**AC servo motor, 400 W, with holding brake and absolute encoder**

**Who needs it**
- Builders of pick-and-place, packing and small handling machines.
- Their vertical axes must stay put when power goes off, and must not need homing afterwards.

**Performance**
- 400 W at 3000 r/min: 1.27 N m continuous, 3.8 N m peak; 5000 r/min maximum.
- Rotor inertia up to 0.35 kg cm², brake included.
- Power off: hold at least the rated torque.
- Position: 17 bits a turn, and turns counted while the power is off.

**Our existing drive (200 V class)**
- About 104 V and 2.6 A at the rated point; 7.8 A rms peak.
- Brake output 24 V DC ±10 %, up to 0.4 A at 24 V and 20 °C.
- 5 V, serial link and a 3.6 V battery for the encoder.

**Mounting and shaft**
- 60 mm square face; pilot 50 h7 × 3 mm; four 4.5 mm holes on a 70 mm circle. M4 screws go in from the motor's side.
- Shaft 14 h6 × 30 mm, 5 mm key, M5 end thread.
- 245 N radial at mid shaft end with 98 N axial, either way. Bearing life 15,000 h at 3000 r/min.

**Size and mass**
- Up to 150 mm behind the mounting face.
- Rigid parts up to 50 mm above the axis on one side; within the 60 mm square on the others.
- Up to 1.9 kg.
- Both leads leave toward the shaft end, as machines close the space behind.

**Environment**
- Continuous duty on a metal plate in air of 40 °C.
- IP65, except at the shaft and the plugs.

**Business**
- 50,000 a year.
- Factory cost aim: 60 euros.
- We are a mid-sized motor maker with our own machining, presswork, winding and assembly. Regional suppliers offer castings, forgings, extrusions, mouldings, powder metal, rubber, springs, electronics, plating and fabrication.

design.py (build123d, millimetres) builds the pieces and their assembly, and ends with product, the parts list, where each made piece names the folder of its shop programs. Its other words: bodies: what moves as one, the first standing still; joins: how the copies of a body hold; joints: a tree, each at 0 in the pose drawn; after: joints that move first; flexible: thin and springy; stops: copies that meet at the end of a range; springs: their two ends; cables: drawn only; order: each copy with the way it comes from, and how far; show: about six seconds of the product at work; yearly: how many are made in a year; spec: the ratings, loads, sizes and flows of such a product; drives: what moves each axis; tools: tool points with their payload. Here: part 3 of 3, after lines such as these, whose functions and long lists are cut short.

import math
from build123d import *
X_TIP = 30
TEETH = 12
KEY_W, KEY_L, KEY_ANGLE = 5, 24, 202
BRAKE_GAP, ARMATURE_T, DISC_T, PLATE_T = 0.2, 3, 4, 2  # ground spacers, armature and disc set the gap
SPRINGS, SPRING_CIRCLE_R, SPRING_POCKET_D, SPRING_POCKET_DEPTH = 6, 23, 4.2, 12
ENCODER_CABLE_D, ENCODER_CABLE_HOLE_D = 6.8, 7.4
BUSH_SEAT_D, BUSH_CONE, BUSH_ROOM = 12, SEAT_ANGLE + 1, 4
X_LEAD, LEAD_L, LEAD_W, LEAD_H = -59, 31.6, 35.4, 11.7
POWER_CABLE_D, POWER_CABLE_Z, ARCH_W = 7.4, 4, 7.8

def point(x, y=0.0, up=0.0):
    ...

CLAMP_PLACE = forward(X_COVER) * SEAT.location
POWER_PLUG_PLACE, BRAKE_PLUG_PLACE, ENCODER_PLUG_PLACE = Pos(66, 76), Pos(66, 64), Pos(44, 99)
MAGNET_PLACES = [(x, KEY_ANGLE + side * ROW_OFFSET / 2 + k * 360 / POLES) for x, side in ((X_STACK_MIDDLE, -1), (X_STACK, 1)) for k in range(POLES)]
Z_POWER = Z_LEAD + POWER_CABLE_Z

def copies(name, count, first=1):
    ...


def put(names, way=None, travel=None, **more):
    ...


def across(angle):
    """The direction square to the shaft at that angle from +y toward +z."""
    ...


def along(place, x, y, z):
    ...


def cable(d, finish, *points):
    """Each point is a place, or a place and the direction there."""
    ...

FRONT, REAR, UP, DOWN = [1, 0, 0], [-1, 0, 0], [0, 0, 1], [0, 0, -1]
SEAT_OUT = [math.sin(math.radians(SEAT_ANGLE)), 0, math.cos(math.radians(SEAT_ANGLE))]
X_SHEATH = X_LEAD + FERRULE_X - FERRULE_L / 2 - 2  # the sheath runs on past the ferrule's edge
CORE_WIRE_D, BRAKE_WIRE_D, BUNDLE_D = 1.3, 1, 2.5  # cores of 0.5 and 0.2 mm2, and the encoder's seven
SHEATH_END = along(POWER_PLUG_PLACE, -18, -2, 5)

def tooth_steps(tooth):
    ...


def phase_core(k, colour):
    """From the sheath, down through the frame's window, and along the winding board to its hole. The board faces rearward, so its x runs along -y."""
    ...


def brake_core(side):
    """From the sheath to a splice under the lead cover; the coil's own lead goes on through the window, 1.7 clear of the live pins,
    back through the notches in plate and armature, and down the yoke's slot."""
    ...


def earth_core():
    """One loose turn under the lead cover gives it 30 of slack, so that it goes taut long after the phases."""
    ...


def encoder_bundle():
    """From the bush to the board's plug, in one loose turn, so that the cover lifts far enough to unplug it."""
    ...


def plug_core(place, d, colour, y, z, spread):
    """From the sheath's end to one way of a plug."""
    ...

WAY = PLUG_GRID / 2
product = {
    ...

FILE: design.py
    # Rails, all from the drive in its cabinet, which also holds the fuses, the overload trip, the stop circuit, the brake relay and its surge absorber:
    #   U, V, W   inverter, at least 108 V at 200 Hz, 2.6 A rated and 7.8 A peak: power plug, red, white and black cores, winding board, twelve coils in star
    #   earth     power plug, green and yellow core, lug and screw on the frame
    #   24 V DC   brake output, 0.36 A: brake plug, yellow pair in the power cable's sleeve, two splices, brake coil
    #   5 V DC    encoder supply, 0.1 A, with the RS-485 pair, the 3.6 V battery pair and the shield: encoder plug, encoder cable, encoder board
    "cables": [
        cable(POWER_CABLE_D, "black rubber", ([X_SHEATH, 0, Z_POWER], FRONT), ([X_LEAD + LEAD_L / 2 + 0.5, 0, Z_POWER], FRONT), ([-19, 12.5, 73.5], [0.37, 0.69, 0.62]),
              ([-14, 26, 87], [0.29, 0.66, 0.69]), ([-2, 58, 118], [0.21, 0.9, 0.37]), ([7, 82, 114], [0.31, 0.72, -0.62]), ([14, 91, 88], [0.15, 0, -1]),
              ([19, 82, 38], [0.1, -0.2, -1]), (SHEATH_END, FRONT)),
        cable(ENCODER_CABLE_D, "black rubber", (along(CLAMP_PLACE, 0, 0, -BUSH_ROOM), SEAT_OUT), (along(CLAMP_PLACE, 0, 0, 0), SEAT_OUT), ([-109, -2, 76.5], [0.95, -0.16, 0.25]),
              ([-90, 4, 80], [0.74, 0.67, 0.08]), ([-38.5, 27, 81.5], [0.79, 0.61, -0.05]), ([-17.5, 57, 56.5], [0.46, 0.6, -0.66]), ([15, 93, 17.5], [0.63, 0.26, -0.73]),
              (along(ENCODER_PLUG_PLACE, 0, 0, 7), FRONT)),
        encoder_bundle(), phase_core(0, "red plastic"), phase_core(1, "white plastic"), phase_core(2, "black plastic"), brake_core(-1), brake_core(1), earth_core(),
        plug_core(POWER_PLUG_PLACE, CORE_WIRE_D, "red plastic", WAY, 0.75 + 3 * WAY, (1.8, 1.2)), plug_core(POWER_PLUG_PLACE, CORE_WIRE_D, "white plastic", -WAY, 0.75 + 3 * WAY, (0, 1.8)),
        plug_core(POWER_PLUG_PLACE, CORE_WIRE_D, "black plastic", WAY, 0.75 + WAY, (1.8, -1.2)), plug_core(POWER_PLUG_PLACE, CORE_WIRE_D, "green plastic", -WAY, 0.75 + WAY, (0, -1.8)),
        plug_core(BRAKE_PLUG_PLACE, BRAKE_WIRE_D, "yellow plastic", WAY, 0.75 + WAY, (-1.8, -0.8)), plug_core(BRAKE_PLUG_PLACE, BRAKE_WIRE_D, "yellow plastic", -WAY, 0.75 + WAY, (-2.2, 0.8)),
    ],
    "order": [
        put("Frame-1"),
        {"group": "wound stator", "steps": [*[step for tooth in range(TEETH) for step in tooth_steps(tooth)], put("Winding board-1", REAR, 10)]},
        put("@wound stator", FRONT, 70), put("Stator screw-1", UP, 10),
        {"group": "rotor with brake", "steps": [
            put("Shaft-1"), put("Balance ring-1", REAR, 105), put("Core key-1", across(KEY_ANGLE), 10), put("Rotor core-1", REAR, 105), put("Rotor core-2", REAR, 85),
            *[put(f"Rotor magnet-{k}", across(turn), 10) for k, (_, turn) in enumerate(MAGNET_PLACES, 1)],
            put("Balance ring-2", REAR, 65), put("Rotor band-1", in_place="wound"), put("Hub key-1", across(KEY_ANGLE), 10), put("Brake hub-1", REAR, 50),
            # The brake is closed round a mandrel that centres its disc. It then slides onto the hub in the open, free to turn until the squares meet.
            {"group": "brake", "steps": [
                put("Brake yoke-1"),
                {"group": "brake winding", "steps": [put("Brake bobbin-1"), put("Brake coil-1", in_place="wound")]}, put("@brake winding", FRONT, 20),
                put(copies("Brake spring", SPRINGS), FRONT, 20), put(copies("Brake spacer", 3), FRONT, 10), put("Armature-1", FRONT, 15),
                put("Friction disc-1", FRONT, 10), put("Brake plate-1", FRONT, 10), put(copies("Plate screw", 3), FRONT, 25)]},
            put("@brake", REAR, 55), put("Bearing retainer-1", REAR, 20), put(["Rear bearing outer ring-1", "Rear bearing inner ring-1"], REAR, 20),
            {"group": "housing", "steps": [put("Brake housing-1"), put("Joint O-ring-2", FRONT, 10)]}, put("@housing", REAR, 55),
            put(copies("Yoke screw", 3), REAR, 25), put(copies("Retainer screw", 3), REAR, 20)]},
        # The fixed lead's phase cores are soldered to the board from the open rear, and the brake's leads are drawn up through the window as the housing closes it
        # Centres in both ends of the shaft keep the magnets off the bore, and back the shaft while the front bearing is pressed on.
        put("@rotor with brake", REAR, 110), put(copies("Tie screw", 4), REAR, 60),
        put(["Front bearing outer ring-1", "Front bearing inner ring-1"], FRONT, 55), put("Wave washer-1", FRONT, 40),
        {"group": "flange", "steps": [put("Flange-1"), put("Joint O-ring-1", REAR, 10)]}, put("@flange", FRONT, 55),
        put(copies("Flange screw", 4), FRONT, 20), put("Oil seal-1", FRONT, 40),
        # Grommet, ferrule, bush and clamp are threaded on their cables before the cores are connected
        put("Lead gasket-1", UP, 10), put("Earth lug-1", UP, 10), put("Earth washer-1", UP, 10), put("Earth screw-1", UP, 12), put("Lead grommet-1", UP, 15),
        put("Cable ferrule-1", UP, 15), put(copies("Brake splice", 2), UP, 10), put("Lead cover-1", UP, 20),
        put(copies("Lead cover washer", 2), UP, 10), put(copies("Lead cover screw", 2), UP, 20),
        put("Encoder base-1", REAR, 15),
        {"group": "code wheel", "steps": [put("Encoder hub-1"), put("Turn magnet-1", FRONT, 8), put("Code disc-1", REAR, 8)]}, put("@code wheel", REAR, 20), put("Hub screw-1", REAR, 15),
        {"group": "encoder electronics", "steps": [put("Encoder board-1"), put("Board socket-1", REAR, 8)]}, put("@encoder electronics", REAR, 10),
        put(copies("Encoder screw", 3), REAR, 25), put("Board plug-1", UP, 15), put("Cover gasket-1", REAR, 25), put("Encoder cover-1", REAR, 30),
        put(copies("Cover screw", 4), REAR, 35), put("Cable bush-1", SEAT_OUT, 12), put("Cable clamp-1", SEAT_OUT, 10), put(copies("Clamp screw", 2), SEAT_OUT, 15),
        put("Shaft key-1", across(KEY_ANGLE), 10), put(["Power plug-1", "Brake plug-1", "Encoder plug-1"], UP, 20),
    ],
    "show": [
        {"move": {"brake": BRAKE_GAP}, "seconds": 0.4},
        {"move": {"shaft": 90}, "seconds": 0.7}, {"move": {"shaft": 180}, "seconds": 0.7},
        {"move": {"shaft": 1260}, "seconds": 2, "steady": True},
        {"move": {"shaft": 0}, "seconds": 2},
        {"move": {"brake": 0}, "seconds": 0.4},
    ],
    "spec": {
        "grams": 1700, "volts": 108, "watts": 400, "ip": 65,  # 400 W at the shaft, and IP65 except at the shaft and the plugs
        "mates": [["Flange-1", "PCD 70"], ["Shaft-1", "M5"]],
        "loads": [{"on": "Shaft-1", "newtons": 245, "way": DOWN, "at": point(X_TIP / 2)}, {"on": "Shaft-1", "newtons": 98, "way": REAR, "at": point(X_TIP)},
                  {"joint": "shaft", "newton_metres": 3.8}],
    },
}
